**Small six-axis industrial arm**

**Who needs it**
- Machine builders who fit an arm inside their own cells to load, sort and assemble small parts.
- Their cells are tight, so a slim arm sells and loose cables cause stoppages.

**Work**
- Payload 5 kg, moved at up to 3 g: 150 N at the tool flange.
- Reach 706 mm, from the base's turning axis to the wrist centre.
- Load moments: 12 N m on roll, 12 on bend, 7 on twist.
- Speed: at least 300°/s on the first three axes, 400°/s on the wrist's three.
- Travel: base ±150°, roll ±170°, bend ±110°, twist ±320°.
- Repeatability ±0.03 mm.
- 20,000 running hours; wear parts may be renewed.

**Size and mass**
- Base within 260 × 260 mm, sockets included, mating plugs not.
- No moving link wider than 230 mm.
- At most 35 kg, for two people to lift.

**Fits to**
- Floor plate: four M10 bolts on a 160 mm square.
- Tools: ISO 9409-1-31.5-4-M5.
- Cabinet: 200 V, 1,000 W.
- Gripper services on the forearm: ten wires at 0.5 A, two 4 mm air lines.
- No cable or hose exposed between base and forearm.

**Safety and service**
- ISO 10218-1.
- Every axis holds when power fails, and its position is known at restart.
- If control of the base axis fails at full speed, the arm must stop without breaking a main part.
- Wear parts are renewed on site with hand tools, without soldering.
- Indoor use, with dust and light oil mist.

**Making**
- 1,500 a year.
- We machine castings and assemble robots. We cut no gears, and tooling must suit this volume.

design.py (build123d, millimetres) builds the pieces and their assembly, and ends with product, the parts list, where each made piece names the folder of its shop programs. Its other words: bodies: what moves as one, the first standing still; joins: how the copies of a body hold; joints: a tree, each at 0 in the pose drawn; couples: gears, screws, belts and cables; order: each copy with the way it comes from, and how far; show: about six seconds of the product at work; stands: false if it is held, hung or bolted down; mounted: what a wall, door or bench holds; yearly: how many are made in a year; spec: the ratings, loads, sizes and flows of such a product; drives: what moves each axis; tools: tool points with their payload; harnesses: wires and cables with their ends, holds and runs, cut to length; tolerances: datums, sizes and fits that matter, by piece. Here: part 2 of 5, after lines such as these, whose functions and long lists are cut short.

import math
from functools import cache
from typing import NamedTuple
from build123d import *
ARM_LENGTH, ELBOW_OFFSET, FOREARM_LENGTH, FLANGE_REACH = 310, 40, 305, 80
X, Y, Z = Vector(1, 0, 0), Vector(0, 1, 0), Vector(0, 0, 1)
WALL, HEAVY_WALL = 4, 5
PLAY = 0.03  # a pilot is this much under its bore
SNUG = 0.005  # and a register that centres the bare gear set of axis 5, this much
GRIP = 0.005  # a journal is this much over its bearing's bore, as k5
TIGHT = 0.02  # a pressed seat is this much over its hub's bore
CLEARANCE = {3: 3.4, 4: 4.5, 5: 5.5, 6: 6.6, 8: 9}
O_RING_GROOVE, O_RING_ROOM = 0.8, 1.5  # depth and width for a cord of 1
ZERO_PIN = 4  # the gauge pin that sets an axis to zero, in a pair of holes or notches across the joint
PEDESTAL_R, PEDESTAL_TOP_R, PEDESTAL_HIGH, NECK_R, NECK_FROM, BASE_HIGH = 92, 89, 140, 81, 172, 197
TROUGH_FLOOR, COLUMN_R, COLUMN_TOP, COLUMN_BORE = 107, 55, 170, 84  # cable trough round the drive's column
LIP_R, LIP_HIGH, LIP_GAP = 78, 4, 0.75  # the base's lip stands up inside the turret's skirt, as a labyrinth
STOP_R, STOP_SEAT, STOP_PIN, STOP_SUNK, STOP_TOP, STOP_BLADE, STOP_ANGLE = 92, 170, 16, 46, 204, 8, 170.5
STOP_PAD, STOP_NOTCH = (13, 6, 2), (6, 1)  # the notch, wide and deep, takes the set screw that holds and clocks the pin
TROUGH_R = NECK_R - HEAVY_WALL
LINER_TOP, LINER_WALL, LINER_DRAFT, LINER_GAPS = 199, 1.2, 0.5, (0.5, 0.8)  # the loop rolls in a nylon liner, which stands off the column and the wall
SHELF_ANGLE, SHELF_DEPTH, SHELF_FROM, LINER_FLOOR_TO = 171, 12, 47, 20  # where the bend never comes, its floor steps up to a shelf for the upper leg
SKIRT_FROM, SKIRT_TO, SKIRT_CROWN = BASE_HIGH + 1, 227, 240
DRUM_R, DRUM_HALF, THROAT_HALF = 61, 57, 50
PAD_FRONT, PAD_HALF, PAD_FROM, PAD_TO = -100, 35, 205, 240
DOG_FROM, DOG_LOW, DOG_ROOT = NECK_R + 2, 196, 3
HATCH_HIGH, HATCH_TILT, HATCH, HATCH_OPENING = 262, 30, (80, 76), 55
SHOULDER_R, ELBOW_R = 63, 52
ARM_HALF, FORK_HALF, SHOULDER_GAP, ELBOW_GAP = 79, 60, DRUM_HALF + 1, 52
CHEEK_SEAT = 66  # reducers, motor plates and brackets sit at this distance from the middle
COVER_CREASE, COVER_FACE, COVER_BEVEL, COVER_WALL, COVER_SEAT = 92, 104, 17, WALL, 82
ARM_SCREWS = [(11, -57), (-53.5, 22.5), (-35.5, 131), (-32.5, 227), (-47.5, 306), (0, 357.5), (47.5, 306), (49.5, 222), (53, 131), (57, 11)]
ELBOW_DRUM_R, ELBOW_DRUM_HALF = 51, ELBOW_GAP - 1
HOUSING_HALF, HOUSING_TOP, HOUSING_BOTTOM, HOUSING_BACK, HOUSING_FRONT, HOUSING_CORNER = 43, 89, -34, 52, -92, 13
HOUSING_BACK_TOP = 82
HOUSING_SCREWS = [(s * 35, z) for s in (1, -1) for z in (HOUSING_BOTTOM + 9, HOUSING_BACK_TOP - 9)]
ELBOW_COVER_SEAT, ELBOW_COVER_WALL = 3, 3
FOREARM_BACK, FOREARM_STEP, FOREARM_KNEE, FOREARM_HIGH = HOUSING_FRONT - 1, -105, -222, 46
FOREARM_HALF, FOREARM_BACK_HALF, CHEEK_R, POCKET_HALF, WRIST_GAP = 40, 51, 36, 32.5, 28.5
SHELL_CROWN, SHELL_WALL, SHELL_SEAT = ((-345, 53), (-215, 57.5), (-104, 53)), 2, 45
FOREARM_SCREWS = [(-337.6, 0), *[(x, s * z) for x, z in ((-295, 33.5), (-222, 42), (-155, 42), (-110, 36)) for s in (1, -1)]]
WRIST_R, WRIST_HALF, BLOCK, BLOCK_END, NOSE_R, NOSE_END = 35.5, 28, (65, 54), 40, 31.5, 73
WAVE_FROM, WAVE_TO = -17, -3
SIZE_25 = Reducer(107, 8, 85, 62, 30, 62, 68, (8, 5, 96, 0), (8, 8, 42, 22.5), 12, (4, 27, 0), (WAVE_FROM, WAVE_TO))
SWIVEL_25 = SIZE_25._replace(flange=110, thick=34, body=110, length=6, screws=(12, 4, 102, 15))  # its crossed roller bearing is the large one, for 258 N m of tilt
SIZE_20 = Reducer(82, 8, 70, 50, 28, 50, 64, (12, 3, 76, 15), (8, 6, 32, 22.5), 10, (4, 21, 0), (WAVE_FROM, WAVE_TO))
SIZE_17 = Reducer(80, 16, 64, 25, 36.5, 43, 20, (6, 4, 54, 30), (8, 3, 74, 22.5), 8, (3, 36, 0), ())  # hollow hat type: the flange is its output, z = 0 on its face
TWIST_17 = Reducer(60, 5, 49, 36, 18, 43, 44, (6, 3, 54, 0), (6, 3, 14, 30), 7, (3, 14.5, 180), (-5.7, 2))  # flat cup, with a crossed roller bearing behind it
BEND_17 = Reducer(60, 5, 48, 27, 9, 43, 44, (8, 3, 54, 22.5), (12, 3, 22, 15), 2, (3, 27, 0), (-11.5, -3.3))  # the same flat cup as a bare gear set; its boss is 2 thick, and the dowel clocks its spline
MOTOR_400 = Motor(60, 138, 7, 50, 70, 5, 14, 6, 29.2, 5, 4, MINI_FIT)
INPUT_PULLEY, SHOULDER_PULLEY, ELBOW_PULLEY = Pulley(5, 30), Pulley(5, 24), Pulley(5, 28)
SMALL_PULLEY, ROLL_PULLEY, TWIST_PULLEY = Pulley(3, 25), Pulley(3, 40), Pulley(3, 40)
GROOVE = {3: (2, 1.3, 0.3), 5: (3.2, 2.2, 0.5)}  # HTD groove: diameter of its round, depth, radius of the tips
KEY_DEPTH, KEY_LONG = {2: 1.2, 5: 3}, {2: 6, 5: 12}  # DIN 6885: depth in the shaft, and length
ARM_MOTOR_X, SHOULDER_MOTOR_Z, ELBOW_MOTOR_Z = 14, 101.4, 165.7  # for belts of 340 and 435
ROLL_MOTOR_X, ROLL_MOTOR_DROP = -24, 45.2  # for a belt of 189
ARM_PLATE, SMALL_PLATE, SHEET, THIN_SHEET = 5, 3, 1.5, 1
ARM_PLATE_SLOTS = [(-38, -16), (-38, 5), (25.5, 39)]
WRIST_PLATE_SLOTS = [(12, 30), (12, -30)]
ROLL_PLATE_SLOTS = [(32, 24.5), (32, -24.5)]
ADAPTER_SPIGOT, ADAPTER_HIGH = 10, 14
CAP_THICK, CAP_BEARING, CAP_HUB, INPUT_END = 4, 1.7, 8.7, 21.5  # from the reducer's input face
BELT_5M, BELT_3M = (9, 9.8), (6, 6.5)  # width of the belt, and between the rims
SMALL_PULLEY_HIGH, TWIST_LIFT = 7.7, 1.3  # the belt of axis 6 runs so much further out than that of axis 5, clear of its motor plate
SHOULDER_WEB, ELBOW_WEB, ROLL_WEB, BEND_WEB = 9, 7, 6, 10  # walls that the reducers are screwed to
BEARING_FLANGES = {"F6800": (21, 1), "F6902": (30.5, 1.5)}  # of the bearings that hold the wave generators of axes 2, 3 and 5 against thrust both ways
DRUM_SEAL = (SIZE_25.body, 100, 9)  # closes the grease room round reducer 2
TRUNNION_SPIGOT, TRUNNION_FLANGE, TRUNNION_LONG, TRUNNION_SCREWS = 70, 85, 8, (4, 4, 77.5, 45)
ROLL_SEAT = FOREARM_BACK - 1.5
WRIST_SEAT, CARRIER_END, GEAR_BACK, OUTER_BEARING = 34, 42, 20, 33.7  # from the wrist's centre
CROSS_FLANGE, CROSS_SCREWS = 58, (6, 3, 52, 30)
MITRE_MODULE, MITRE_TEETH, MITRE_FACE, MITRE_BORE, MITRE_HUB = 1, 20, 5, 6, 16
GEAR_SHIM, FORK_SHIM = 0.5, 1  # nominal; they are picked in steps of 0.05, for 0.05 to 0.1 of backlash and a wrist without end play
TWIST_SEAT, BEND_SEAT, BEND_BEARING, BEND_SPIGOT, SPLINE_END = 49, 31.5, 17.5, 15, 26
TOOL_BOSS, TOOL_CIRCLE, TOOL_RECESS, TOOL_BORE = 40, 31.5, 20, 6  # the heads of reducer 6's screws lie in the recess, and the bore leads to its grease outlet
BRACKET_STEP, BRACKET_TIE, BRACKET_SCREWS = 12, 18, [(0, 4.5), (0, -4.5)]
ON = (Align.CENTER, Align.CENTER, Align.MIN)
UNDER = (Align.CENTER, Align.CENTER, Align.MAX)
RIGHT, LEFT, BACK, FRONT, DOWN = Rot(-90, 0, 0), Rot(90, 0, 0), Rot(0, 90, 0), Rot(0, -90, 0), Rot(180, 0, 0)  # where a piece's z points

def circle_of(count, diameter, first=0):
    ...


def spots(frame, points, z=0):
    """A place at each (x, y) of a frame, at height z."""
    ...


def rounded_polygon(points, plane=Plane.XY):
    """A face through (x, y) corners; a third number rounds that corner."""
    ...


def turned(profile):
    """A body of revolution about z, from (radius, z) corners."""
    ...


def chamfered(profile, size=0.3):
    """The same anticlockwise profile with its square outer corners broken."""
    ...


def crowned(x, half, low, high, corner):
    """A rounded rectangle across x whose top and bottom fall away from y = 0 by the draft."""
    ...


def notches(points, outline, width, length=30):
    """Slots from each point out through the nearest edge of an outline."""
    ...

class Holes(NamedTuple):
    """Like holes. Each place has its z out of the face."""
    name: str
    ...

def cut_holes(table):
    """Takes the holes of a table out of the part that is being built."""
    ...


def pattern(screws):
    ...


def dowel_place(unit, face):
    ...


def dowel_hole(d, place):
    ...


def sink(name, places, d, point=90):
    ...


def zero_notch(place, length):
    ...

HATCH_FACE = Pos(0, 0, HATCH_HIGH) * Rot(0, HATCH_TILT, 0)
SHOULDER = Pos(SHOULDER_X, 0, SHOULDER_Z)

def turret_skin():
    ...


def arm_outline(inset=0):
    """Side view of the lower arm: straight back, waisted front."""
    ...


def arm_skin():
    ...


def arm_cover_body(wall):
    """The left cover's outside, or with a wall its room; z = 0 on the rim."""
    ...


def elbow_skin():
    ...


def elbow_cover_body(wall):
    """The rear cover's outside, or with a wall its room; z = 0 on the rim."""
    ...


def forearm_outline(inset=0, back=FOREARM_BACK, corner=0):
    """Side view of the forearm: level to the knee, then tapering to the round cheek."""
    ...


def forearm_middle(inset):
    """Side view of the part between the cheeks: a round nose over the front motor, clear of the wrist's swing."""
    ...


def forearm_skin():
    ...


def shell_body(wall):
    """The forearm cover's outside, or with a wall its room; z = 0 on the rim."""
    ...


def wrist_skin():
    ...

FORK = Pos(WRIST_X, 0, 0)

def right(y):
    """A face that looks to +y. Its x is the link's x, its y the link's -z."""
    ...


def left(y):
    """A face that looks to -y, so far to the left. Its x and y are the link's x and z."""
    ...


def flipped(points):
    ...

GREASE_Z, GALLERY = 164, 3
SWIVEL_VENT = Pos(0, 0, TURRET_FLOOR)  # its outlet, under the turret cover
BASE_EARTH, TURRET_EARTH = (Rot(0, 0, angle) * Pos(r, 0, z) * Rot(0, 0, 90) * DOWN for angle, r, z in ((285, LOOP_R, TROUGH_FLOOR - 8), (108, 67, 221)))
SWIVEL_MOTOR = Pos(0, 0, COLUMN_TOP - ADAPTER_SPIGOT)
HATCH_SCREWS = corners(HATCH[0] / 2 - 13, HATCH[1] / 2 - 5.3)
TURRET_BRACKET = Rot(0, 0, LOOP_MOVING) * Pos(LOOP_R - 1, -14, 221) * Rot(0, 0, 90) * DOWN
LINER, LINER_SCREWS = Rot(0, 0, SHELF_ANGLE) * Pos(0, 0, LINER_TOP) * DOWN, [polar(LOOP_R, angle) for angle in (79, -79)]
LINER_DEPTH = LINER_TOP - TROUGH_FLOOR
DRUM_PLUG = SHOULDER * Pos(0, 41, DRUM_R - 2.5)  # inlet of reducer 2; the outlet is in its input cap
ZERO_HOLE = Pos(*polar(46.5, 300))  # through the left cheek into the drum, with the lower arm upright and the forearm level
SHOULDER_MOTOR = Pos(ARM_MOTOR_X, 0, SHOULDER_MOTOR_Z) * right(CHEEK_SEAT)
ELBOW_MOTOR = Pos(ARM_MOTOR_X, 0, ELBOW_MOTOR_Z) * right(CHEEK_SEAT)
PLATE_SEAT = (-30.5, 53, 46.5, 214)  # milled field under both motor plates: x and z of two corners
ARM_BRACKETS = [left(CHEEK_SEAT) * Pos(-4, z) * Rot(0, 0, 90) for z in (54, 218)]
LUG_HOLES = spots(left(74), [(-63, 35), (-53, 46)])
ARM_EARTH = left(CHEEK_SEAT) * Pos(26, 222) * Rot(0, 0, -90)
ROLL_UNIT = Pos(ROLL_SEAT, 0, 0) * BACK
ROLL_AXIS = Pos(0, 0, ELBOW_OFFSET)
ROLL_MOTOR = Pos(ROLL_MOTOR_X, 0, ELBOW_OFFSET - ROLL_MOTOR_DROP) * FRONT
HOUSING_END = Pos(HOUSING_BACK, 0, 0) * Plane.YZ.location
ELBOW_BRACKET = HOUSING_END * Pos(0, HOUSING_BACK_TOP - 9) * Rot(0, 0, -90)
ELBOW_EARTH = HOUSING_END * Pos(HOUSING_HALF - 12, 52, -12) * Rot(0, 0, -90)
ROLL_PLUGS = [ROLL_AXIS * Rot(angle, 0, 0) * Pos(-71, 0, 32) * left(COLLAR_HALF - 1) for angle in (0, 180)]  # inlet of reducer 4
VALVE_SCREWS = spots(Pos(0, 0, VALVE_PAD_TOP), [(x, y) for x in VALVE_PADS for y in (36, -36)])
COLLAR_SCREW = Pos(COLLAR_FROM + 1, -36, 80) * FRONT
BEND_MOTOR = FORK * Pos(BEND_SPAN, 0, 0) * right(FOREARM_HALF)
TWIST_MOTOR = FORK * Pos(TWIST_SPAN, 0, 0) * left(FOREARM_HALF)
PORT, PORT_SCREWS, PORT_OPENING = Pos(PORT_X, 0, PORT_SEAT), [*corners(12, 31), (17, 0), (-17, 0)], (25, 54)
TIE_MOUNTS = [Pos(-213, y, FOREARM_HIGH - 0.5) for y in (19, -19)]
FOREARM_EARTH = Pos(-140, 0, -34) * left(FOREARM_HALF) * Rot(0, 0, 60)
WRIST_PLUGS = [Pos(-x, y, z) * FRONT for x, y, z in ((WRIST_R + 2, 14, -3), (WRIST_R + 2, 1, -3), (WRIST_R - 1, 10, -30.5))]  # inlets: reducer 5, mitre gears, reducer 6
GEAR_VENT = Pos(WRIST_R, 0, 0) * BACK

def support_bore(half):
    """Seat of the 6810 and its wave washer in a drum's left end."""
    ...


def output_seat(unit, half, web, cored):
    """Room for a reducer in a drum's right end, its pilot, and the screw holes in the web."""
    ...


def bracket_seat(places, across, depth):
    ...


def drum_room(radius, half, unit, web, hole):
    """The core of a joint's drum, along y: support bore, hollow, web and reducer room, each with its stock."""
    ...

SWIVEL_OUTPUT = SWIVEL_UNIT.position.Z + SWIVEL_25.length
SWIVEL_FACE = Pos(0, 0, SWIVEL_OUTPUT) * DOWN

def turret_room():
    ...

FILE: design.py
TURRET_HOLES = [
    Holes("skirt face", "mill", [Pos(0, 0, SKIRT_FROM) * DOWN], 2 * DOG_FROM, 0, above=5, cored=2 * (NECK_R - HEAVY_WALL)),
    Holes("labyrinth rebate", "mill", [Pos(0, 0, SKIRT_FROM) * DOWN], 2 * (LIP_R + LIP_GAP), LIP_HIGH, cored=2 * (NECK_R - HEAVY_WALL)),
    zero_notch(Pos(0, NECK_R + 0.7, SKIRT_FROM) * DOWN, 6),
    Holes("hub face", "mill", [Pos(0, 0, SWIVEL_OUTPUT - 2.5) * DOWN], SIZE_25.output + 16, 0, above=3),
    Holes("swivel pilot", "bore", [Pos(0, 0, SWIVEL_OUTPUT - 2.5) * DOWN], SIZE_25.output, 2.5),
    Holes("swivel screws", "drill", spots(SWIVEL_FACE, pattern(SIZE_25.output_screws)), CLEARANCE[8], 11, True),
    dowel_hole(4, dowel_place(SWIVEL_25, SWIVEL_FACE)),
    Holes("swivel screw seats", "mill", spots(SWIVEL_VENT, [(0, 0), *pattern(SIZE_25.output_screws)]), 14, 0, above=2.5),
    Holes("grease outlet", "tap", [SWIVEL_FACE], 6, 11, True),
    *bracket_seat([TURRET_BRACKET], 21, 6),
    Holes("earth seat", "mill", [TURRET_EARTH], 14, 0, above=3),
    Holes("earth screw", "tap", [TURRET_EARTH], 4, 6.3),
    *[h._replace(places=[SHOULDER * p for p in h.places]) for h in support_bore(DRUM_HALF) + output_seat(SIZE_25, DRUM_HALF, SHOULDER_WEB, 0)],
    Holes("seal seat", "bore", [SHOULDER * right(DRUM_HALF)], DRUM_SEAL[1], DRUM_SEAL[2] + 0.5, cored=SIZE_25.body),
    Holes("hatch screws", "tap", spots(HATCH_FACE, HATCH_SCREWS), 4, 7.5, True),
    Holes("plug seat", "mill", [DRUM_PLUG], 16, 0, above=4),
    Holes("grease port", "tap", [DRUM_PLUG], 6, 7),
    Holes("grease gallery", "drill", [DRUM_PLUG], GALLERY, DRUM_R - SIZE_25.body / 2 - 3, True),
    Holes("pad side holes", "tap", spots(Pos(PAD_FRONT + 0.5, 0, 224) * FRONT, [(0, 22.5), (0, -22.5)]), 6, 7, above=1),
    Holes("pad middle hole", "drill", [Pos(PAD_FRONT, 0, 226) * FRONT], 8, 3, above=1, point=118),
    Holes("drum hole", "drill", [SHOULDER * Rot(0, -24, 0) * Pos(0, -39, DRUM_R)], 5, 0.6, point=118),
]


def make_turret():
    with BuildPart() as turret:
        add(turret_skin())
        add(turret_room(), mode=Mode.SUBTRACT)
        with Locations(HATCH_FACE):
            Box(HATCH[0] + 2, 2 * THROAT_HALF + 4, 4, align=ON, mode=Mode.SUBTRACT)
        cut_holes(TURRET_HOLES)
    return turret.part


def arm_room():
    """A tray under each cover, and the motor tunnel between them."""
    low, high, front = SHOULDER_MOTOR_Z - 32, ELBOW_MOTOR_Z + 32, ARM_MOTOR_X - 32
    back = [(48, high, 4), (53, low, 4)]
    with BuildSketch() as tray:
        add(arm_outline(HEAVY_WALL))
        add(notches(ARM_SCREWS, arm_outline(), 9), mode=Mode.SUBTRACT)
    with BuildPart() as room:
        for side in (1, -1):
            extrude(Plane.XZ.offset(side * (CHEEK_SEAT + 1)) * tray.sketch, side * (ARM_HALF - CHEEK_SEAT), dir=-Y)
        extrude(rounded_polygon([(front, low, 4), (front, high, 4), *back], Plane.XZ), CHEEK_SEAT + 1, both=True)
        # the front's hollow leaves a thick ledge only on the right, for the screws of the motor plates
        hollow = rounded_polygon([(front + 2, low + 2), (-22, 82, 6), (-36, 105, 6), (-35, 146, 6), (-22, 180, 6), (front + 2, high - 4)], Plane.XZ)
        extrude(hollow, FORK_HALF - 4, dir=Y)
        extrude(hollow, CHEEK_SEAT + 1 - WALL, dir=-Y)
        for z, *cored in ((0, TRUNNION_SPIGOT, SIZE_25.body), (ARM_LENGTH, TRUNNION_SPIGOT, SIZE_20.body)):
            for face, bore in zip((left, right), cored):
                with Locations(Pos(0, 0, z) * face(ELBOW_GAP - 4)):
                    Cylinder(bore / 2 - 2, 24, align=ON)
    return room.part


def cheek_seats(z, gap, unit):
    """One end of the lower arm: the reducer's seat on the right, the trunnion's on the left."""
    outer, inner, thick = Pos(0, 0, z) * right(CHEEK_SEAT), Pos(0, 0, z) * left(gap + TRUNNION_LONG), CHEEK_SEAT - gap + 0.1
    return [Holes("reducer seat", "mill", [outer], unit.flange + 1, 0, above=ARM_HALF - CHEEK_SEAT, cored=unit.body - 4),
            Holes("reducer pilot", "bore", [outer], unit.body, thick, True, cored=unit.body - 4),
            Holes("reducer screws", "tap", spots(outer, pattern(unit.screws)), unit.screws[1], min(thick, 9), thick < 9),
            Holes("trunnion seat", "mill", [inner], TRUNNION_FLANGE + 1, 0, above=ARM_HALF - gap - TRUNNION_LONG, cored=TRUNNION_SPIGOT - 4),
            Holes("trunnion pilot", "bore", [inner], TRUNNION_SPIGOT, TRUNNION_LONG + 0.1, True, cored=TRUNNION_SPIGOT - 4, in_line=True),
            Holes("trunnion screws", "tap", spots(inner, pattern(TRUNNION_SCREWS)), 4, TRUNNION_LONG + 0.1, True),
            Holes("zero hole", "ream", [Pos(0, 0, z) * left(CHEEK_SEAT + 1) * ZERO_HOLE], ZERO_PIN, thick + 1, True)]


ARM_HOLES = [
    *cheek_seats(0, SHOULDER_GAP, SIZE_25),
    *cheek_seats(ARM_LENGTH, ELBOW_GAP, SIZE_20),
    Holes("right cover screws", "tap", spots(right(ARM_HALF), flipped(ARM_SCREWS)), 4, 8.2),
    Holes("left cover screws", "tap", spots(left(ARM_HALF), ARM_SCREWS), 4, 8.2),
    Holes("motor plate screws", "tap", spots(SHOULDER_MOTOR, ARM_PLATE_SLOTS) + spots(ELBOW_MOTOR, flipped(ARM_PLATE_SLOTS)), 4, 7.5, chip_room=1.5),
    *bracket_seat(ARM_BRACKETS, 24, 8.5),
    Holes("earth seat", "mill", [ARM_EARTH], 24, 0, above=3),
    Holes("earth screw", "tap", [ARM_EARTH], 4, 8.5, True),
    Holes("rim hole", "drill", [Rot(0, 24, 0) * Pos(-SHOULDER_R, ARM_HALF - 5, 0) * FRONT], 3, 1.2, point=118),
    Holes("lug holes", "tap", LUG_HOLES, 5, 7, above=1),
    sink("lug holes", [place * Pos(0, 0, 0.35) for place in LUG_HOLES], 5),
]


def make_lower_arm():
    x0, z0, x1, z1 = PLATE_SEAT
    with BuildPart() as arm:
        add(arm_skin())
        add(arm_room(), mode=Mode.SUBTRACT)
        with BuildSketch(Plane.XZ.offset(-CHEEK_SEAT)):
            with Locations(((x0 + x1) / 2, (z0 + z1) / 2)):
                RectangleRounded(x1 - x0, z1 - z0, 6)
        extrude(amount=CHEEK_SEAT - ARM_HALF, mode=Mode.SUBTRACT)
        cut_holes(ARM_HOLES)
    return arm.part


ROLL_FACE = ROLL_SEAT + SIZE_17.length


def elbow_room():
    half, top, low, corner = HOUSING_HALF - WALL, HOUSING_TOP - WALL, HOUSING_BOTTOM + WALL, HOUSING_CORNER - WALL
    with BuildPart() as room:
        loft([crowned(ROLL_FACE + ROLL_WEB + 1.5, half, 0, top, corner), crowned(23, half, low, top, corner), *[crowned(HOUSING_BACK + x, half, low, HOUSING_BACK_TOP - WALL, corner) for x in (-2, 1)]], ruled=True)
        add(right(CHEEK_SEAT - SIZE_20.length - ELBOW_WEB - 1) * turned([(0, 0), (30, 0), (SIZE_20.body / 2 + 6, 6), (SIZE_20.body / 2 + 6, 20), (0, 20)]), mode=Mode.SUBTRACT)
        add(drum_room(ELBOW_DRUM_R - WALL - 0.5, ELBOW_DRUM_HALF, SIZE_20, ELBOW_WEB, 8))
        add(ROLL_AXIS * BACK * turned([(0, HOUSING_FRONT - 1), (39, HOUSING_FRONT - 1), (39, -76), (30, -76), (30, ROLL_FACE - 2), (20, ROLL_FACE - 2), (20, -40), (0, -40)]))
        # lugs for the motor plate, the cover, the cable bracket and the earth screw
        for x, y in ROLL_PLATE_SLOTS:
            with Locations(ROLL_MOTOR * Pos(x, y + math.copysign(8, y), SMALL_PLATE - 1.5)):
                Box(8.5, 24, 10, align=ON, mode=Mode.SUBTRACT)
        with BuildSketch(Plane.YZ.offset(HOUSING_BACK + 2)):
            with Locations(*[(y + math.copysign(3, y), z + math.copysign(3, z)) for y, z in HOUSING_SCREWS]):
                RectangleRounded(14, 14, 4)
            with Locations((0, HOUSING_BACK_TOP - 5)):
                RectangleRounded(19, 16, 3)
        extrude(amount=-10, mode=Mode.SUBTRACT)
        with Locations(ELBOW_EARTH * Pos(0, 3, 1.5)):
            Box(10, 16, 9, align=UNDER, mode=Mode.SUBTRACT)
    return room.part


ELBOW_HOLES = [
    *support_bore(ELBOW_DRUM_HALF),
    *output_seat(SIZE_20, ELBOW_DRUM_HALF, ELBOW_WEB, 14),
    Holes("roll flange room", "mill", [ROLL_AXIS * Pos(HOUSING_FRONT, 0, 0) * FRONT], SIZE_17.flange + 2, 18, cored=58),
    Holes("roll reducer pilot", "bore", [ROLL_AXIS * Pos(HOUSING_FRONT + 18, 0, 0) * FRONT], SIZE_17.body, ROLL_FACE - HOUSING_FRONT - 18, cored=38),
    Holes("pulley way", "mill", [ROLL_AXIS * Pos(ROLL_FACE, 0, 0) * FRONT], 44, ROLL_WEB + 2, cored=38),
    Holes("roll screws", "drill", spots(ROLL_AXIS * Pos(ROLL_FACE, 0, 0) * FRONT, pattern(SIZE_17.screws)), CLEARANCE[4], ROLL_WEB + 2, True),
    Holes("roll screw seats", "mill", spots(ROLL_AXIS * Pos(ROLL_FACE + ROLL_WEB, 0, 0) * BACK, pattern(SIZE_17.screws)), 9, 0, above=2.5),
    Holes("cover screws", "tap", spots(HOUSING_END, HOUSING_SCREWS), 3, 8.2, True),
    Holes("bracket screws", "tap", spots(ELBOW_BRACKET, BRACKET_SCREWS), 3, 8.2, True),
    Holes("motor plate seats", "mill", [p * DOWN for p in spots(ROLL_MOTOR, ROLL_PLATE_SLOTS, SMALL_PLATE)], 14, 0, above=HOUSING_BACK - 6 - ROLL_MOTOR_X),
    Holes("motor plate screws", "tap", [p * DOWN for p in spots(ROLL_MOTOR, ROLL_PLATE_SLOTS, SMALL_PLATE)], 4, 9, True),
    Holes("earth seat", "mill", [ELBOW_EARTH], 15, 0, above=2),
    Holes("earth screw", "tap", [ELBOW_EARTH], 4, 7.6, True),
    Holes("plug seats", "mill", ROLL_PLUGS, 10, 0, above=2),
    Holes("grease ports", "tap", ROLL_PLUGS, 5, 6.5),
    Holes("grease galleries", "drill", [plug * Pos(0, 0, -4) * Rot(-12, -7, 0) * Pos(0, 0, -3) for plug in ROLL_PLUGS], 2.5, 27, True),
    Holes("collar screw seat", "mill", [COLLAR_SCREW], 9, 0, above=2),
    Holes("collar screw", "tap", [COLLAR_SCREW], 4, 11.2),
    Holes("pad holes", "tap", VALVE_SCREWS, 4, 6),
    sink("pad holes", VALVE_SCREWS, 4),
    sink("plug seats", [plug * Pos(0, 0, 1) for plug in ROLL_PLUGS], 10),
    sink("collar screw seat", [COLLAR_SCREW * Pos(0, 0, 1)], 9),
    zero_notch(ROLL_AXIS * Pos(HOUSING_FRONT, 0, -FOREARM_HIGH) * FRONT, 6),
]


def make_elbow_housing():
    with BuildPart() as housing:
        add(elbow_skin())
        add(elbow_room(), mode=Mode.SUBTRACT)
        cut_holes(ELBOW_HOLES)
    return housing.part


FOREARM_WEB = 9


def forearm_room():
    with BuildSketch() as tunnel:
        add(forearm_outline(WALL, FOREARM_BACK - FOREARM_WEB + WALL, 7))
        add(Plane.XZ.to_local_coords(forearm_middle(WALL)), mode=Mode.INTERSECT)
        add(notches(FOREARM_SCREWS, forearm_outline(), 7.5), mode=Mode.SUBTRACT)
        with Locations(*[(x + 5, z + math.copysign(5, z)) for x, z in FOREARM_SCREWS[-2:]]):
            RectangleRounded(18, 18, 4, mode=Mode.SUBTRACT)
    with BuildPart() as room:
        extrude(Plane.XZ * tunnel.sketch, FOREARM_HALF + 1, both=True)
        with Locations(*[(FOREARM_STEP + 4, s * FOREARM_HALF, 0) for s in (1, -1)]):
            Box(16, 10, 2 * FOREARM_HIGH, mode=Mode.SUBTRACT)
        for motor in (BEND_MOTOR, TWIST_MOTOR):  # ledges under the motor plates
            with Locations(*spots(motor, [(x, y + math.copysign(7, y)) for x, y in WRIST_PLATE_SLOTS])):
                Box(26, 26, 14, mode=Mode.SUBTRACT)
        with Locations(FOREARM_EARTH.position - 4 * Z):
            Box(10, 14, 18, mode=Mode.SUBTRACT)
        with BuildSketch(Plane(PORT).offset(1)):
            RectangleRounded(*PORT_OPENING, 5)
        extrude(amount=-12)
    return room.part


CARRIER_SPIGOT, GUARD_SEAT = 38, 19
CHEEK_WEB, SPLINE_WAY = BEND_SEAT - WRIST_GAP, BEND_17.body + 0.3  # the ring of the right cheek that is clamped between the bend sleeve and the circular spline
FOREARM_HOLES = [
    Holes("reducer pilot", "bore", [FORK * right(FOREARM_HALF)], BEND_17.flange, FOREARM_HALF - BEND_SEAT),
    Holes("spline way", "mill", [FORK * right(BEND_SEAT)], SPLINE_WAY, CHEEK_WEB + 0.1, True),
    Holes("spline screws", "drill", spots(FORK * right(BEND_SEAT), pattern(BEND_17.screws)), CLEARANCE[3], CHEEK_WEB + 0.1, True),
    Holes("spline dowel hole", "ream", [dowel_place(BEND_17, FORK * right(BEND_SEAT))], BEND_17.dowel[0], CHEEK_WEB + 0.1, True),
    zero_notch(FORK * left(FOREARM_HALF) * Pos(0, -CHEEK_R - 0.7), FOREARM_HALF - WRIST_GAP + 0.3),
    Holes("earth screw", "tap", [FOREARM_EARTH], 4, 7.1, True),
    Holes("carrier seat", "mill", [FORK * left(FOREARM_HALF)], CROSS_FLANGE + 0.6, FOREARM_HALF - WRIST_SEAT),
    Holes("carrier pilot", "bore", [FORK * left(WRIST_SEAT)], CARRIER_SPIGOT, WRIST_SEAT - WRIST_GAP + 0.1, True, in_line=True),
    Holes("flange screws", "tap", spots(FORK * left(WRIST_SEAT), pattern(CROSS_SCREWS)), 3, WRIST_SEAT - WRIST_GAP + 0.1, True),
    *[Holes("cover screws", "tap", spots(side(FOREARM_HALF), FOREARM_SCREWS), 3, 5.8) for side in (left, right)],
    *[Holes("motor plate screws", "tap", spots(motor, WRIST_PLATE_SLOTS), 4, 7.5, True) for motor in (BEND_MOTOR, TWIST_MOTOR)],
    Holes("roll reducer pilot", "bore", [Pos(FOREARM_BACK, 0, 0) * BACK], SIZE_17.flange, FOREARM_BACK - ROLL_SEAT),
    Holes("guard tube seat", "ream", [ROLL_UNIT], GUARD_SEAT, FOREARM_WEB - 1, True),
    Holes("roll reducer screws", "tap", spots(ROLL_UNIT, pattern(SIZE_17.output_screws)), 3, 7),
    dowel_hole(3, dowel_place(SIZE_17, ROLL_UNIT)),
    zero_notch(Pos(FOREARM_BACK, 0, -FOREARM_HIGH) * BACK, 6),
    Holes("port plate screws", "tap", spots(PORT, PORT_SCREWS), 3, 6.6),
    Holes("tie mount seats", "mill", [p * Pos(2, 0) for p in TIE_MOUNTS], 16, 0, above=1.5),
    Holes("tie mount screws", "tap", TIE_MOUNTS, 3, WALL, True),
]


def make_forearm():
    with BuildPart() as forearm:
        add(forearm_skin())
        add(forearm_room(), mode=Mode.SUBTRACT)
        cut_holes(FOREARM_HOLES)
    return forearm.part


BEND_FACE, TWIST_SPIGOT, NOSE_SEAT = BEND_SEAT - BEND_17.length, 24, Pos(0, 0, -BLOCK_END) * DOWN
SPIGOT_END, BEND_ROOM, WRIST_GALLERY = BEND_FACE + BEND_17.thread_depth, BEND_BEARING - 0.5, 17
BEND_GALLERY = 20  # the grease for reducer 5 turns aside this far before the wrist's centre, clear of the gear room
WRIST_O_RING, WRIST_DATUM = 46, 6


def wrist_room():
    """Two cores: the gear room, and the ring round the boss that the bend reducer's cup is screwed to."""
    web, floor, boss = BEND_FACE - BEND_WEB - 2, BEND_ROOM + 2.5, BEND_17.output / 2 + 2
    return [RIGHT * turned([(0, -WRIST_HALF - 1), (15.5, -WRIST_HALF - 1), (15.5, web), (0, web)]),
            RIGHT * turned([(0, SPIGOT_END + 2), (boss, SPIGOT_END + 2), (boss, floor), (28.5, floor), (28.5, WRIST_HALF + 1), (0, WRIST_HALF + 1)])]

WRIST_HOLES = [
    Holes("gear room", "mill", [left(WRIST_HALF)], 34.5, WRIST_HALF + BEND_FACE - BEND_WEB),
    Holes("support bearing seat", "bore", [left(WRIST_HALF)], 37, 7 + FORK_SHIM, cored=34.5),
    Holes("datum hole", "ream", [left(BEND_WEB - BEND_FACE)], WRIST_DATUM, SPIGOT_END + 2 + BEND_WEB - BEND_FACE, True),  # carries this seat's axis through to the right side; the sealed 685 closes it
    zero_notch(left(WRIST_HALF) * Pos(CHEEK_R + 0.7, 0), 6),
    Holes("spigot end", "mill", [right(SPIGOT_END)], 34, 0, above=WRIST_HALF - SPIGOT_END),
    Holes("reducer room", "mill", [right(WRIST_HALF)], 59, WRIST_HALF - BEND_ROOM, island=BEND_17.output),
    Holes("main bearing seat", "bore", [right(WRIST_HALF)], 62, WRIST_HALF - BEND_BEARING, island=BEND_17.output),
    Holes("cup seat", "mill", [right(SPIGOT_END)], BEND_SPIGOT + 25, BEND_17.thread_depth, island=BEND_SPIGOT - SNUG),
    Holes("pilot bearing seat", "bore", [right(SPIGOT_END)], 11, 6),
    Holes("cup screws", "tap", spots(right(BEND_FACE), pattern(BEND_17.output_screws)), 3, 6.9),
    Holes("carrier pilot", "bore", [NOSE_SEAT], TWIST_SPIGOT, 29, True),
    Holes("O-ring recess", "mill", [NOSE_SEAT], WRIST_O_RING + 2.2, O_RING_GROOVE, cored=TWIST_SPIGOT),
    Holes("nose screws", "tap", spots(NOSE_SEAT, pattern(TWIST_17.screws)), 3, 7),
    Holes("plug seats", "mill", WRIST_PLUGS, 10, 0, above=2),
    *[Holes("grease inlet", "drill", [plug], GALLERY, -plug.position.X - gallery + 0.5) for plug, gallery in zip(WRIST_PLUGS, (BEND_GALLERY, WRIST_GALLERY, WRIST_GALLERY))],
    Holes("gallery to reducer 5", "drill", [Pos(-BEND_GALLERY, 0, WRIST_PLUGS[0].position.Z) * right(BEND_ROOM)], 2.5, BEND_ROOM - WRIST_PLUGS[0].position.Y),
    Holes("gallery to reducer 6", "drill", [Pos(-WRIST_GALLERY, WRIST_PLUGS[2].position.Y, 0) * NOSE_SEAT], 2.5, BLOCK_END + WRIST_PLUGS[2].position.Z),
    Holes("grease ports", "tap", WRIST_PLUGS, 5, 6.5),
    Holes("gear room outlet", "drill", [GEAR_VENT], GALLERY, 19, True),
    Holes("outlet plug", "tap", [GEAR_VENT], 4, 6),
    Holes("tool cable holes", "tap", [Pos(-BLOCK[0] / 2, -12, -30) * FRONT, Pos(-WRIST_R, 9, -22.5) * FRONT], 3, 5, above=1.5),
]


def make_wrist_body():
    with BuildPart() as wrist:
        add(wrist_skin())
        add(wrist_room(), mode=Mode.SUBTRACT)
        cut_holes(WRIST_HOLES)
    return wrist.part


# ================================================================ covers
def hollow_cover(body, wall, screws, thread):
    with BuildPart() as cover:
        add(body(0))
        add(body(wall), mode=Mode.SUBTRACT)
        with Locations(*screws):
            Cylinder(CLEARANCE[thread] / 2, 14, mode=Mode.SUBTRACT)
    return cover.part


@cache
def make_left_arm_cover():
    return hollow_cover(arm_cover_body, COVER_WALL, ARM_SCREWS, 4)


PULLEY_CENTRES = [(0, 0), (ARM_MOTOR_X, SHOULDER_MOTOR_Z), (ARM_MOTOR_X, ELBOW_MOTOR_Z), (0, ARM_LENGTH)]
COVER_RELIEFS = [Holes("reliefs over the pulley screws", "mill", spots(Pos(0, 0, COVER_FACE - ARM_HALF - COVER_WALL) * DOWN, PULLEY_CENTRES), 14, 1, above=1)]


def make_right_arm_cover():
    with BuildPart() as cover:
        add(make_left_arm_cover())
        mirror(about=Plane.XZ, mode=Mode.REPLACE)
        cut_holes(COVER_RELIEFS)
    return cover.part


def make_elbow_cover():
    return hollow_cover(elbow_cover_body, ELBOW_COVER_WALL, HOUSING_SCREWS, 3)


@cache
def make_forearm_cover():
    return hollow_cover(shell_body, SHELL_WALL, FOREARM_SCREWS, 3)


def liner_body(wall):
    """The trough liner's outside, or with a wall its room; z = 0 on the rim. Both ends of the deep part are open."""
    inner, outer, depth = COLUMN_R + LINER_GAPS[0] + wall, TROUGH_R - LINER_GAPS[1] - wall, LINER_DEPTH - wall
    fall = depth * math.tan(math.radians(LINER_DRAFT))
    with BuildPart() as body:
        add(turned([(inner, 0), (outer, 0), (outer - fall, depth, 3 - wall), (inner + fall, depth, 3 - wall)]))
        edge = SHELF_FROM + wall * (SHELF_FROM - LINER_FLOOR_TO) / (LINER_DEPTH - SHELF_DEPTH)
        step = rounded_polygon([(LINER_FLOOR_TO, LINER_DEPTH), (edge, SHELF_DEPTH - wall), (NECK_R, SHELF_DEPTH - wall), (NECK_R, LINER_DEPTH)], Plane.XZ)
        extrude(step, NECK_R, both=True, mode=Mode.SUBTRACT)
    return body.part


def make_trough_liner():
    return hollow_cover(liner_body, LINER_WALL, [(*at, LINER_DEPTH) for at in LINER_SCREWS], 3)


# ================================================================ turned pieces; profiles are (radius, z)
def pilot(diameter):
    return (diameter - PLAY) / 2


def register(diameter):
    return (diameter - SNUG) / 2


def journal(diameter):
    return (diameter + GRIP) / 2


def press_seat(diameter):
    return (diameter + TIGHT) / 2


def keyseat(shaft, width, start):
    return shaft, width, start, start + KEY_LONG[width]


def turned_piece(profile, holes=(), keyseats=(), grooves=()):
    """keyseats: the shaft's diameter, the key's width, and both ends along z; grooves: the floor's radius and both ends."""
    with BuildPart() as piece:
        revolve(rounded_polygon(chamfered(profile), Plane.XZ), Axis.Z)
        for r, start, end in grooves:
            add(turned([(r, start), (2 * r, start), (2 * r, end), (r, end)]), mode=Mode.SUBTRACT)
        cut_holes(holes)
        for d, width, start, end in keyseats:
            with BuildSketch(Plane.YZ.offset(d / 2 - KEY_DEPTH[width])):
                with Locations((0, (start + end) / 2)):
                    SlotOverall(abs(end - start), width, rotation=90)
            extrude(amount=width, mode=Mode.SUBTRACT)
    return piece.part


def bolt_holes(screws, z, depth):
    return Holes("screw holes", "drill", spots(Pos(0, 0, z), pattern(screws)), CLEARANCE[screws[1]], depth, True)


MOUTH_SPIGOT, CAP_SPIGOT = 1.5, 2.5
ADAPTER_TOP, ADAPTER_PORT, ADAPTER_SEAL = ADAPTER_HIGH + MOUTH_SPIGOT, GREASE_Z - SWIVEL_MOTOR.position.Z, 10
ADAPTER = [(MOTOR_400.pilot / 2, 0), (pilot(COLUMN_BORE), 0), (pilot(COLUMN_BORE), ADAPTER_SPIGOT), (COLUMN_R, ADAPTER_SPIGOT), (COLUMN_R, ADAPTER_HIGH), (pilot(SIZE_25.mouth), ADAPTER_HIGH),
           (pilot(SIZE_25.mouth), ADAPTER_TOP), (17.5, ADAPTER_TOP), (17.5, ADAPTER_SEAL), (14, ADAPTER_SEAL), (14, 3.5), (MOTOR_400.pilot / 2, 3.5)]
ADAPTER_GROOVES = [(COLUMN_BORE / 2 - 1, ADAPTER_PORT - 1.5, ADAPTER_PORT + 1.5)]  # takes the grease from the base's gallery; the spigot is set in sealant
ADAPTER_HOLES = [bolt_holes(SWIVEL_25.screws, ADAPTER_HIGH, ADAPTER_HIGH - ADAPTER_SPIGOT), Holes("motor screws", "tap", spots(DOWN, circle_of(4, MOTOR_400.circle, 45)), 5, 10.5),
                 Holes("grease riser", "drill", [Pos(-29.5, 0, ADAPTER_TOP)], GALLERY, ADAPTER_TOP - ADAPTER_PORT + 1.5),
                 Holes("grease gallery", "drill", [Pos(-COLUMN_BORE / 2, 0, ADAPTER_PORT) * FRONT], 2.5, 12.5)]


def make_motor_adapter():
    return turned_piece(ADAPTER, ADAPTER_HOLES, grooves=ADAPTER_GROOVES)


STOP_FLATS = DOG_LOW - 2.5 - STOP_SEAT
STOP_SHANK = [(0, -STOP_SUNK), (pilot(STOP_PIN), -STOP_SUNK), (pilot(STOP_PIN), STOP_TOP - STOP_SEAT), (0, STOP_TOP - STOP_SEAT)]


def make_stop_pin():
    wide, deep = STOP_NOTCH
    with BuildPart() as pin:
        add(turned_piece(STOP_SHANK))
        with Locations(*[(0, s * (STOP_BLADE + STOP_PIN) / 2, STOP_FLATS) for s in (1, -1)]):
            Box(STOP_PIN, STOP_PIN, STOP_PIN, align=ON, mode=Mode.SUBTRACT)
        with Locations((STOP_PIN / 2, 0, -STOP_SUNK / 2)):
            Box(2 * deep, STOP_PIN, wide, mode=Mode.SUBTRACT)
    return pin.part


def cap_plugs(unit):
    """Grease inlet and outlet, to both sides of the belt and outside the pulley's rim."""
    return spots(Pos(0, 0, CAP_THICK), circle_of(2, unit.mouth - 6))


# A retainer bears on its bearing's flange alone, and stands CLAMP_GAP off the cap. Its four screws are locked, and drawn to 0.3 N m: 2 kN against 143 N of thrust.
CLAMP_GAP, HEAD_ROOM = 0.2, (6.2, 1.9)
RETAINER_R, RETAINER_SEAT, RETAINER_TOP, RETAINER_PILOT, RETAINER_SCREWS = 25.5, 6.3, CAP_HUB + 1, 32, (4, 3, 42, 45)
RETAINER = [(RETAINER_PILOT / 2 + 0.1, RETAINER_SEAT + CLAMP_GAP), (RETAINER_R, RETAINER_SEAT + CLAMP_GAP), (RETAINER_R, RETAINER_TOP), (12.5, RETAINER_TOP), (12.5, CAP_HUB), (RETAINER_PILOT / 2 + 0.1, CAP_HUB)]


def sunk_holes(screws, top, under):
    """For button heads that lie under a pulley."""
    return [Holes("counterbores", "mill", spots(Pos(0, 0, top), pattern(screws)), *HEAD_ROOM), bolt_holes(screws, top - HEAD_ROOM[1], top - HEAD_ROOM[1] - under)]


RETAINER_HOLES = sunk_holes(RETAINER_SCREWS, RETAINER_TOP, RETAINER_SEAT + CLAMP_GAP)


@cache
def make_bearing_retainer():
    return turned_piece(RETAINER, RETAINER_HOLES)


def input_cap_profile(unit):
    """Closes the reducer. The flange of an F6902 lies on its hub, and the lip seal against that bearing's outer ring."""
    hub, top = RETAINER_PILOT / 2, CAP_HUB - BEARING_FLANGES["F6902"][1]
    return [(14, -CAP_SPIGOT), (pilot(unit.mouth), -CAP_SPIGOT), (pilot(unit.mouth), 0), (unit.flange / 2, 0), (unit.flange / 2, CAP_THICK), (RETAINER_R, CAP_THICK), (RETAINER_R, RETAINER_SEAT),
            (hub, RETAINER_SEAT), (hub, top), (14, top)]


def input_cap_holes(unit):
    return [bolt_holes(unit.screws, CAP_THICK, CAP_THICK), Holes("grease ports", "tap", cap_plugs(unit), 4, CAP_THICK + CAP_SPIGOT, True),
            Holes("retainer screws", "tap", spots(Pos(0, 0, RETAINER_SEAT), pattern(RETAINER_SCREWS)), 3, 5.5)]


def make_shoulder_input_cap():
    return turned_piece(input_cap_profile(SIZE_25), input_cap_holes(SIZE_25))


def make_elbow_input_cap():
    return turned_piece(input_cap_profile(SIZE_20), input_cap_holes(SIZE_20))


# The input shaft of axes 2 and 3 is held by the cap's F6902, whose inner ring lies between its collar and the pulley. 25 further in it runs in a sprung 688 in the reducer's output.
# Wave generator and pulley are pressed on over keys.
SHORT, INPUT_START = 0.3, WAVE_FROM - 5.5  # a shaft ends SHORT of its hub, so that the end screw clamps
INPUT_SHAFT = [(0, INPUT_START), (journal(8), INPUT_START), (journal(8), INPUT_START + 5), (5.2, INPUT_START + 5), (5.2, WAVE_FROM), (press_seat(14), WAVE_FROM), (press_seat(14), WAVE_TO), (10, WAVE_TO),
               (10, CAP_BEARING), (journal(15), CAP_BEARING), (journal(15), CAP_HUB - SHORT), (press_seat(14), CAP_HUB - SHORT), (press_seat(14), INPUT_END - SHORT), (0, INPUT_END - SHORT)]
INPUT_SHAFT_HOLES = [Holes("end screw", "tap", [Pos(0, 0, INPUT_END - SHORT)], 4, 7.5)]
INPUT_KEYSEATS = [keyseat(14, 5, WAVE_FROM + 1), keyseat(14, 5, CAP_HUB + 0.2)[:3] + (INPUT_END + 3,)]


@cache
def make_input_shaft():
    return turned_piece(INPUT_SHAFT, INPUT_SHAFT_HOLES, INPUT_KEYSEATS)


def ring_profile(bore, outside, length):
    return [(bore / 2, 0), (outside / 2, 0), (outside / 2, length), (bore / 2, length)]


INNER_BEARING = GEAR_BACK + GEAR_SHIM
GEAR_SPACER = ring_profile(8.1, 10.5, OUTER_BEARING - INNER_BEARING - 5)


@cache
def make_gear_spacer():
    return turned_piece(GEAR_SPACER)


JOURNAL_END = -TRUNNION_LONG - 9
TRUNNION = [(22.5, JOURNAL_END), (journal(50), JOURNAL_END), (journal(50), JOURNAL_END + 7), (26.5, JOURNAL_END + 7), (26.5, -TRUNNION_LONG), (pilot(TRUNNION_SPIGOT), -TRUNNION_LONG), (pilot(TRUNNION_SPIGOT), 0),
            (TRUNNION_FLANGE / 2, 0), (TRUNNION_FLANGE / 2, CAP_THICK), (24, CAP_THICK), (21, CAP_THICK - 3), (21, JOURNAL_END + 1.5)]
TRUNNION_HOLES = [bolt_holes(TRUNNION_SCREWS, CAP_THICK, CAP_THICK)]


@cache
def make_trunnion():
    return turned_piece(TRUNNION, TRUNNION_HOLES)


ROLL_SHAFT_END = ROLL_MOTOR_X - SMALL_PLATE - 0.7 - ROLL_SEAT
GUARD_BORE, GUARD_TONGUE, GUARD_FLAT, GUARD_END = 16, (-21, -9), 4, ROLL_SHAFT_END + 5
GUARD_TUBE = [(GUARD_BORE / 2, GUARD_TONGUE[0]), (9.3, GUARD_TONGUE[0]), (9.3, -8), (GUARD_SEAT / 2 + 0.025, -7), (GUARD_SEAT / 2 + 0.025, 0), (12, 0), (12, 1.8), (9.2, 1.8), (9.2, GUARD_END - 4.4), (8.95, GUARD_END - 4.4), (8.95, GUARD_END), (GUARD_BORE / 2, GUARD_END)]


def make_guard_tube():
    """Keeps the harness off the hollow input shaft and the pulley of axis 4; its front end is cut down to a tongue for a tie."""
    with BuildPart() as tube:
        revolve(rounded_polygon(chamfered(GUARD_TUBE), Plane.XZ), Axis.Z)
        with Locations((GUARD_FLAT - 10, 0, GUARD_TONGUE[1])):
            Box(20, 24, 20, align=UNDER, mode=Mode.SUBTRACT)
    return tube.part


# The wrist's shafts, carriers, cap, sleeve, nose and flange have their z = 0 at the wrist's centre.
SLEEVE_O_RING = (45, 1.5)  # lies under the end of the circular spline, squeezed by a fifth
SLEEVE_FLANGE, SLEEVE_FLOOR = BEND_BEARING + 6.5, SPLINE_END - 0.8 * SLEEVE_O_RING[1]
BEND_SLEEVE = [(22, BEND_BEARING), (journal(50), BEND_BEARING), (journal(50), BEND_BEARING + 6), (26.3, BEND_BEARING + 6), (26.3, SLEEVE_FLANGE), (BEND_17.flange / 2, SLEEVE_FLANGE),
               (BEND_17.flange / 2, WRIST_GAP), (BEND_17.body / 2, WRIST_GAP), (BEND_17.body / 2, SLEEVE_FLOOR), (22, SLEEVE_FLOOR)]
BEND_SLEEVE_HOLES = [Holes("spline screws", "tap", spots(Pos(0, 0, WRIST_GAP), pattern(BEND_17.screws)), 3, WRIST_GAP - BEND_BEARING - 6, True),
                     Holes("dowel's clearance", "drill", [dowel_place(BEND_17, Pos(0, 0, WRIST_GAP))], CLEARANCE[3], WRIST_GAP - BEND_BEARING - 6, True)]


def make_bend_sleeve():
    """Carries the wrist's main bearing, lies on the cheek's inner face, and centres the circular spline in a register that is ground with its journal."""
    return turned_piece(BEND_SLEEVE, BEND_SLEEVE_HOLES)


SPLINE_FACE, WRIST_SCREW_SEAT, SEAL_SEAT = BEND_SEAT + BEND_17.thick, CARRIER_END - 3, OUTER_BEARING + 5
BEND_INPUT_BEARING, BEND_CAP_TOP, SPLINE_SCREW_SEAT = SPLINE_FACE + BEND_17.hub[1], FOREARM_HALF - 0.2, SPLINE_FACE + 1.6
HOLDER_R, HOLDER_SEAT, HOLDER_TOP, HOLDER_SCREWS = 20, BEND_INPUT_BEARING + 5, CARRIER_END - 0.3, (4, 3, 31, 45)
FLANGE_ROOM, FLANGE_SEAT = BEARING_FLANGES["F6800"][0] / 2 + 0.2, HOLDER_SEAT - BEARING_FLANGES["F6800"][1]
BEND_CAP = [(9.5, OUTER_BEARING), (19.5, OUTER_BEARING), (19.5, SPLINE_FACE - MOUTH_SPIGOT), (register(BEND_17.mouth), SPLINE_FACE - MOUTH_SPIGOT), (register(BEND_17.mouth), SPLINE_FACE),
            (BEND_17.flange / 2 - 0.2, SPLINE_FACE), (BEND_17.flange / 2 - 0.2, BEND_CAP_TOP), (HOLDER_R + PLAY, BEND_CAP_TOP), (HOLDER_R + PLAY, HOLDER_SEAT - CLAMP_GAP),
            (FLANGE_ROOM, HOLDER_SEAT - CLAMP_GAP), (FLANGE_ROOM, FLANGE_SEAT), (9.5, FLANGE_SEAT)]
BEND_VENT, CAP_FLOOR = Pos(-HOLDER_SCREWS[2] / 2, 0, 0), Pos(0, 0, HOLDER_SEAT - CLAMP_GAP)
BEND_CAP_HOLES = [Holes("counterbores", "mill", spots(Pos(0, 0, BEND_CAP_TOP), pattern(BEND_17.screws)), 7, BEND_CAP_TOP - SPLINE_SCREW_SEAT),
                  bolt_holes(BEND_17.screws, SPLINE_SCREW_SEAT, SPLINE_SCREW_SEAT - SPLINE_FACE),
                  Holes("holder screws", "tap", spots(CAP_FLOOR, pattern(HOLDER_SCREWS)), 3, CAP_FLOOR.position.Z - OUTER_BEARING, True),
                  Holes("grease outlet", "tap", [CAP_FLOOR * BEND_VENT], 4, CAP_FLOOR.position.Z - OUTER_BEARING, True)]


def make_bend_input_cap():
    """Centred in the mouth of the circular spline."""
    return turned_piece(BEND_CAP, BEND_CAP_HOLES)


SEAL_HOLDER = [(8, HOLDER_SEAT), (HOLDER_R, HOLDER_SEAT), (HOLDER_R, HOLDER_TOP), (7, HOLDER_TOP), (7, HOLDER_SEAT + 3), (8, HOLDER_SEAT + 3)]
SEAL_HOLDER_HOLES = [*sunk_holes(HOLDER_SCREWS, HOLDER_TOP, HOLDER_SEAT), Holes("way to the grease outlet", "drill", [Pos(0, 0, HOLDER_TOP) * BEND_VENT], 5, HOLDER_TOP - HOLDER_SEAT, True)]


def make_bend_seal_holder():
    """The retainer of the F6800. It carries the lip seal against a shoulder, and is set in sealant."""
    return turned_piece(SEAL_HOLDER, SEAL_HOLDER_HOLES)


SHAFT_END = CARRIER_END + SMALL_PULLEY_HIGH - SHORT
END_HOLE = [Holes("end screw", "tap", [Pos(0, 0, SHAFT_END)], 3, 5.5)]
PULLEY_SEAT, PULLEY_KEYSEAT = [(pilot(8), CARRIER_END), (pilot(8), SHAFT_END), (0, SHAFT_END)], (8, 2, CARRIER_END + 0.8, SHAFT_END + 2)
BEND_SHAFT = [(0, SPIGOT_END - 5), (journal(5), SPIGOT_END - 5), (journal(5), SPIGOT_END), (press_seat(8), SPIGOT_END), (press_seat(8), BEND_INPUT_BEARING + SHORT), (journal(10), BEND_INPUT_BEARING + SHORT),
              (journal(10), HOLDER_SEAT), (6, HOLDER_SEAT), (6, CARRIER_END), *PULLEY_SEAT]
BEND_KEYSEATS = [keyseat(8, 2, BEND_INPUT_BEARING - 7), PULLEY_KEYSEAT]


def make_bend_input_shaft():
    """The inner ring of the F6800 lies between its collar and the pressed-on wave generator."""
    return turned_piece(BEND_SHAFT, END_HOLE, BEND_KEYSEATS)


GEAR_FRONT = GEAR_BACK - 12
GEAR_SHAFT = [(0, GEAR_FRONT), (press_seat(MITRE_BORE), GEAR_FRONT), (press_seat(MITRE_BORE), INNER_BEARING + SHORT), (journal(8), INNER_BEARING + SHORT), (journal(8), SEAL_SEAT), (6, SEAL_SEAT), (6, CARRIER_END), *PULLEY_SEAT]
GEAR_KEYSEATS = [keyseat(MITRE_BORE, 2, GEAR_BACK - 7), PULLEY_KEYSEAT]


@cache
def make_mitre_gear_shaft():
    return turned_piece(GEAR_SHAFT, END_HOLE, GEAR_KEYSEATS)


CARRIER_BORE = [(8, OUTER_BEARING), (7, OUTER_BEARING), (7, INNER_BEARING + 5.05), (8, INNER_BEARING + 5.05), (8, WRIST_HALF - 7)]  # two 688 with 0.05 of float, and a lip seal
CROSS_CARRIER = [*CARRIER_BORE, (journal(25), WRIST_HALF - 7), (journal(25), WRIST_HALF), (14, WRIST_HALF), (14, WRIST_HALF + 1), (pilot(CARRIER_SPIGOT), WRIST_HALF + 1), (pilot(CARRIER_SPIGOT), WRIST_SEAT),
                 (CROSS_FLANGE / 2, WRIST_SEAT), (CROSS_FLANGE / 2, WRIST_SCREW_SEAT), (11, WRIST_SCREW_SEAT), (11, CARRIER_END - 0.1), (8, CARRIER_END - 0.1)]
CROSS_CARRIER_HOLES = [bolt_holes(CROSS_SCREWS, WRIST_SCREW_SEAT, WRIST_SCREW_SEAT - WRIST_SEAT)]
TWIST_FACE, WRIST_FLANGE_R = TWIST_SEAT - TWIST_17.thick, TWIST_17.flange / 2
TWIST_CARRIER = [*CARRIER_BORE, (10, WRIST_HALF - 7), (10, BLOCK_END - 7), (pilot(TWIST_SPIGOT), BLOCK_END - 7), (pilot(TWIST_SPIGOT), BLOCK_END), (WRIST_FLANGE_R, BLOCK_END), (WRIST_FLANGE_R, TWIST_FACE),
                 (pilot(TWIST_17.mouth), TWIST_FACE), (pilot(TWIST_17.mouth), TWIST_FACE + MOUTH_SPIGOT), (8, TWIST_FACE + MOUTH_SPIGOT)]
TWIST_CARRIER_HOLES = [bolt_holes(TWIST_17.screws, TWIST_FACE, TWIST_FACE - BLOCK_END),
                       Holes("grease holes", "drill", spots(Pos(0, 0, TWIST_FACE + MOUTH_SPIGOT), circle_of(6, 38, 30)), CLEARANCE[3], TWIST_FACE + MOUTH_SPIGOT - BLOCK_END, True)]


def make_cross_gear_carrier():
    return turned_piece(CROSS_CARRIER, CROSS_CARRIER_HOLES)


def make_twist_gear_carrier():
    return turned_piece(TWIST_CARRIER, TWIST_CARRIER_HOLES)


NOSE_LIP, NOSE_SCREW_SEAT, TWIST_OUTPUT = NOSE_END - 2, NOSE_END - 4, TWIST_SEAT + TWIST_17.length
NOSE = [(WRIST_FLANGE_R + 0.2, BLOCK_END + 0.4), (NOSE_R, BLOCK_END + 0.4), (NOSE_R, NOSE_END - 0.6), (NOSE_R - 0.6, NOSE_END), (TOOL_BOSS / 2 + 0.5, NOSE_END), (TOOL_BOSS / 2 + 0.5, NOSE_LIP),
        (23, NOSE_LIP), (23, TWIST_OUTPUT - 2.5), (TWIST_17.body / 2, TWIST_OUTPUT - 2.5), (TWIST_17.body / 2, TWIST_SEAT), (WRIST_FLANGE_R + 0.2, TWIST_SEAT)]
NOSE_GROOVES = [(NOSE_R - 0.4, NOSE_END - 7, NOSE_END - 6.2)]
NOSE_HOLES = [bolt_holes(TWIST_17.screws, NOSE_SCREW_SEAT, NOSE_SCREW_SEAT - TWIST_SEAT), Holes("counterbores", "mill", spots(Pos(0, 0, NOSE_END), pattern(TWIST_17.screws)), 6, NOSE_END - NOSE_SCREW_SEAT),
              Holes("zero hole", "ream", [Pos(0, TWIST_17.screws[2] / 2, NOSE_END)], ZERO_PIN, 5)]  # a two-pin gauge joins it to the flange's pin hole


def make_wrist_nose():
    return turned_piece(NOSE, NOSE_HOLES, grooves=NOSE_GROOVES)


TOOL_FACE, TOOL_SCREW_SEAT = Pos(0, 0, FLANGE_REACH), TWIST_OUTPUT + 4
TOOL_FLANGE = [(TWIST_17.output / 2, TWIST_OUTPUT - 2), (TOOL_BOSS / 2, TWIST_OUTPUT - 2), (TOOL_BOSS / 2, FLANGE_REACH), (TOOL_RECESS / 2, FLANGE_REACH), (TOOL_RECESS / 2, TOOL_SCREW_SEAT),
               (TOOL_BORE / 2, TOOL_SCREW_SEAT), (TOOL_BORE / 2, TWIST_OUTPUT), (TWIST_17.output / 2, TWIST_OUTPUT)]
TOOL_FLANGE_HOLES = [
    bolt_holes(TWIST_17.output_screws, TOOL_SCREW_SEAT, TOOL_SCREW_SEAT - TWIST_OUTPUT),
    Holes("tool screws", "tap", spots(TOOL_FACE, circle_of(4, TOOL_CIRCLE, 45)), 5, 8),
    Holes("pin hole", "ream", spots(TOOL_FACE, [(TOOL_CIRCLE / 2, 0)]), 5, 7),
    dowel_hole(3, dowel_place(TWIST_17, Pos(0, 0, TWIST_OUTPUT) * DOWN)),
]
TOOL_FLANGE_HOLES += [sink(holes.name, holes.places, holes.d) for holes in TOOL_FLANGE_HOLES if holes.name == "tool screws"]


def make_tool_flange():
    return turned_piece(TOOL_FLANGE, TOOL_FLANGE_HOLES)


# ================================================================ pulleys
# Each has one rim. On axes 2, 3 and 5 a disc under the end screw is the second; on axes 4 and 6 the two pulleys have theirs on opposite sides.
# The grooves are milled, not hobbed
RIM_5M, RIM_3M, RIM_40 = 50, 26, 41
MOTOR_PULLEY_END = MOTOR_400.tip + SHORT


def pulley_profile(pulley, bore, hub, end, rim):
    """hub: the corners from the bore out to under the rim."""
    floor = end - (BELT_5M if pulley.pitch == 5 else BELT_3M)[1]
    return [*hub, (rim / 2, hub[-1][1]), (rim / 2, floor), (pulley.radius, floor), (pulley.radius, end), (bore / 2, end)]


def keyway_top(bore, key):
    return bore / 2 + key - KEY_DEPTH[key] + 0.2


def cut_keyway(bore, key):
    add(Box(keyway_top(bore, key), key, 200, align=(Align.MIN, Align.CENTER, Align.CENTER), mode=Mode.PRIVATE), mode=Mode.SUBTRACT)


def tooth_span(pulley, profile):
    return [z for r, z in profile if r == pulley.radius]


def groove_flank(pulley, inset=0):
    """Half of a groove on the x axis, or a line so far inside it: its root, the point where its round meets the tip's, and the tip's top."""
    width, depth, tip = GROOVE[pulley.pitch]
    root, out, apart = pulley.radius - depth + width / 2, pulley.radius - tip + 0.03, width / 2 + tip
    x = (out**2 + root**2 - apart**2) / (2 * root)
    centre, crest = Vector(root, 0), Vector(x, math.sqrt(out**2 - x**2))
    return [(p.X, p.Y) for p in (centre - X * (width / 2 - inset), centre + (crest - centre) * (width / 2 - inset) / apart, crest * (out + tip + inset) / out)]


def toothed(pulley, profile, key=0, holes=()):
    (floor, end), (root, waist, top), tip = tooth_span(pulley, profile), groove_flank(pulley), GROOVE[pulley.pitch][2]
    with BuildSketch() as groove:
        with BuildLine():
            RadiusArc(waist, top, -tip)
            Line(top, (pulley.radius + 2, 0))
            mirror(about=Plane.XZ)
            ThreePointArc(waist, root, *flipped([waist]))
        make_face()
    with BuildPart() as wheel:
        add(turned_piece(profile, holes))
        with BuildSketch(Plane.XY.offset(floor)):
            with PolarLocations(0, pulley.teeth):
                add(groove.sketch)
        extrude(amount=end - floor, dir=Z, mode=Mode.SUBTRACT)
        if key:
            cut_keyway(2 * profile[0][0], key)
    return wheel.part


INPUT_WHEEL = pulley_profile(INPUT_PULLEY, 14, [(7, CAP_HUB), (11, CAP_HUB), (11, INPUT_END - 11)], INPUT_END, RIM_5M)
MOTOR_HUB = [(7, MOTOR_400.shoulder), (13, MOTOR_400.shoulder), (13, MOTOR_PULLEY_END - 11)]
SHOULDER_WHEEL = pulley_profile(SHOULDER_PULLEY, MOTOR_400.shaft, MOTOR_HUB, MOTOR_PULLEY_END, 43)
ELBOW_WHEEL = pulley_profile(ELBOW_PULLEY, MOTOR_400.shaft, MOTOR_HUB, MOTOR_PULLEY_END, 49)
SMALL_WHEEL = pulley_profile(SMALL_PULLEY, 8, [(4, 0), (6, 0), (6, 0.4)], SMALL_PULLEY_HIGH, RIM_3M)
# The pulleys of axis 6 are large, so that the end of motor 5 lies between the belt's spans. Their end washers lie in recesses.
WASHER_RECESS, TWIST_SUNK = 13, TWIST_LIFT + 0.8
TWIST_WHEEL = [*pulley_profile(TWIST_PULLEY, WASHER_RECESS, [(4, 0), (6, 0), (6, 0.4 + TWIST_LIFT)], SMALL_PULLEY_HIGH + TWIST_LIFT, RIM_40), (WASHER_RECESS / 2, SMALL_PULLEY_HIGH), (4, SMALL_PULLEY_HIGH)]
TWIST_MOTOR_WHEEL = [*pulley_profile(TWIST_PULLEY, 12, [(4, TWIST_SUNK), (WASHER_RECESS / 2, TWIST_SUNK), (WASHER_RECESS / 2, 0)], BELT_3M[1] + 0.8, RIM_40),
                     (6, TWIST_SUNK + SMALL_PULLEY_HIGH), (4, TWIST_SUNK + SMALL_PULLEY_HIGH)]
ROLL_WHEEL = pulley_profile(ROLL_PULLEY, SIZE_17.output, [(SIZE_17.output / 2, -17), (17.5, -17), (17.5, -7.5)], 0, RIM_40)
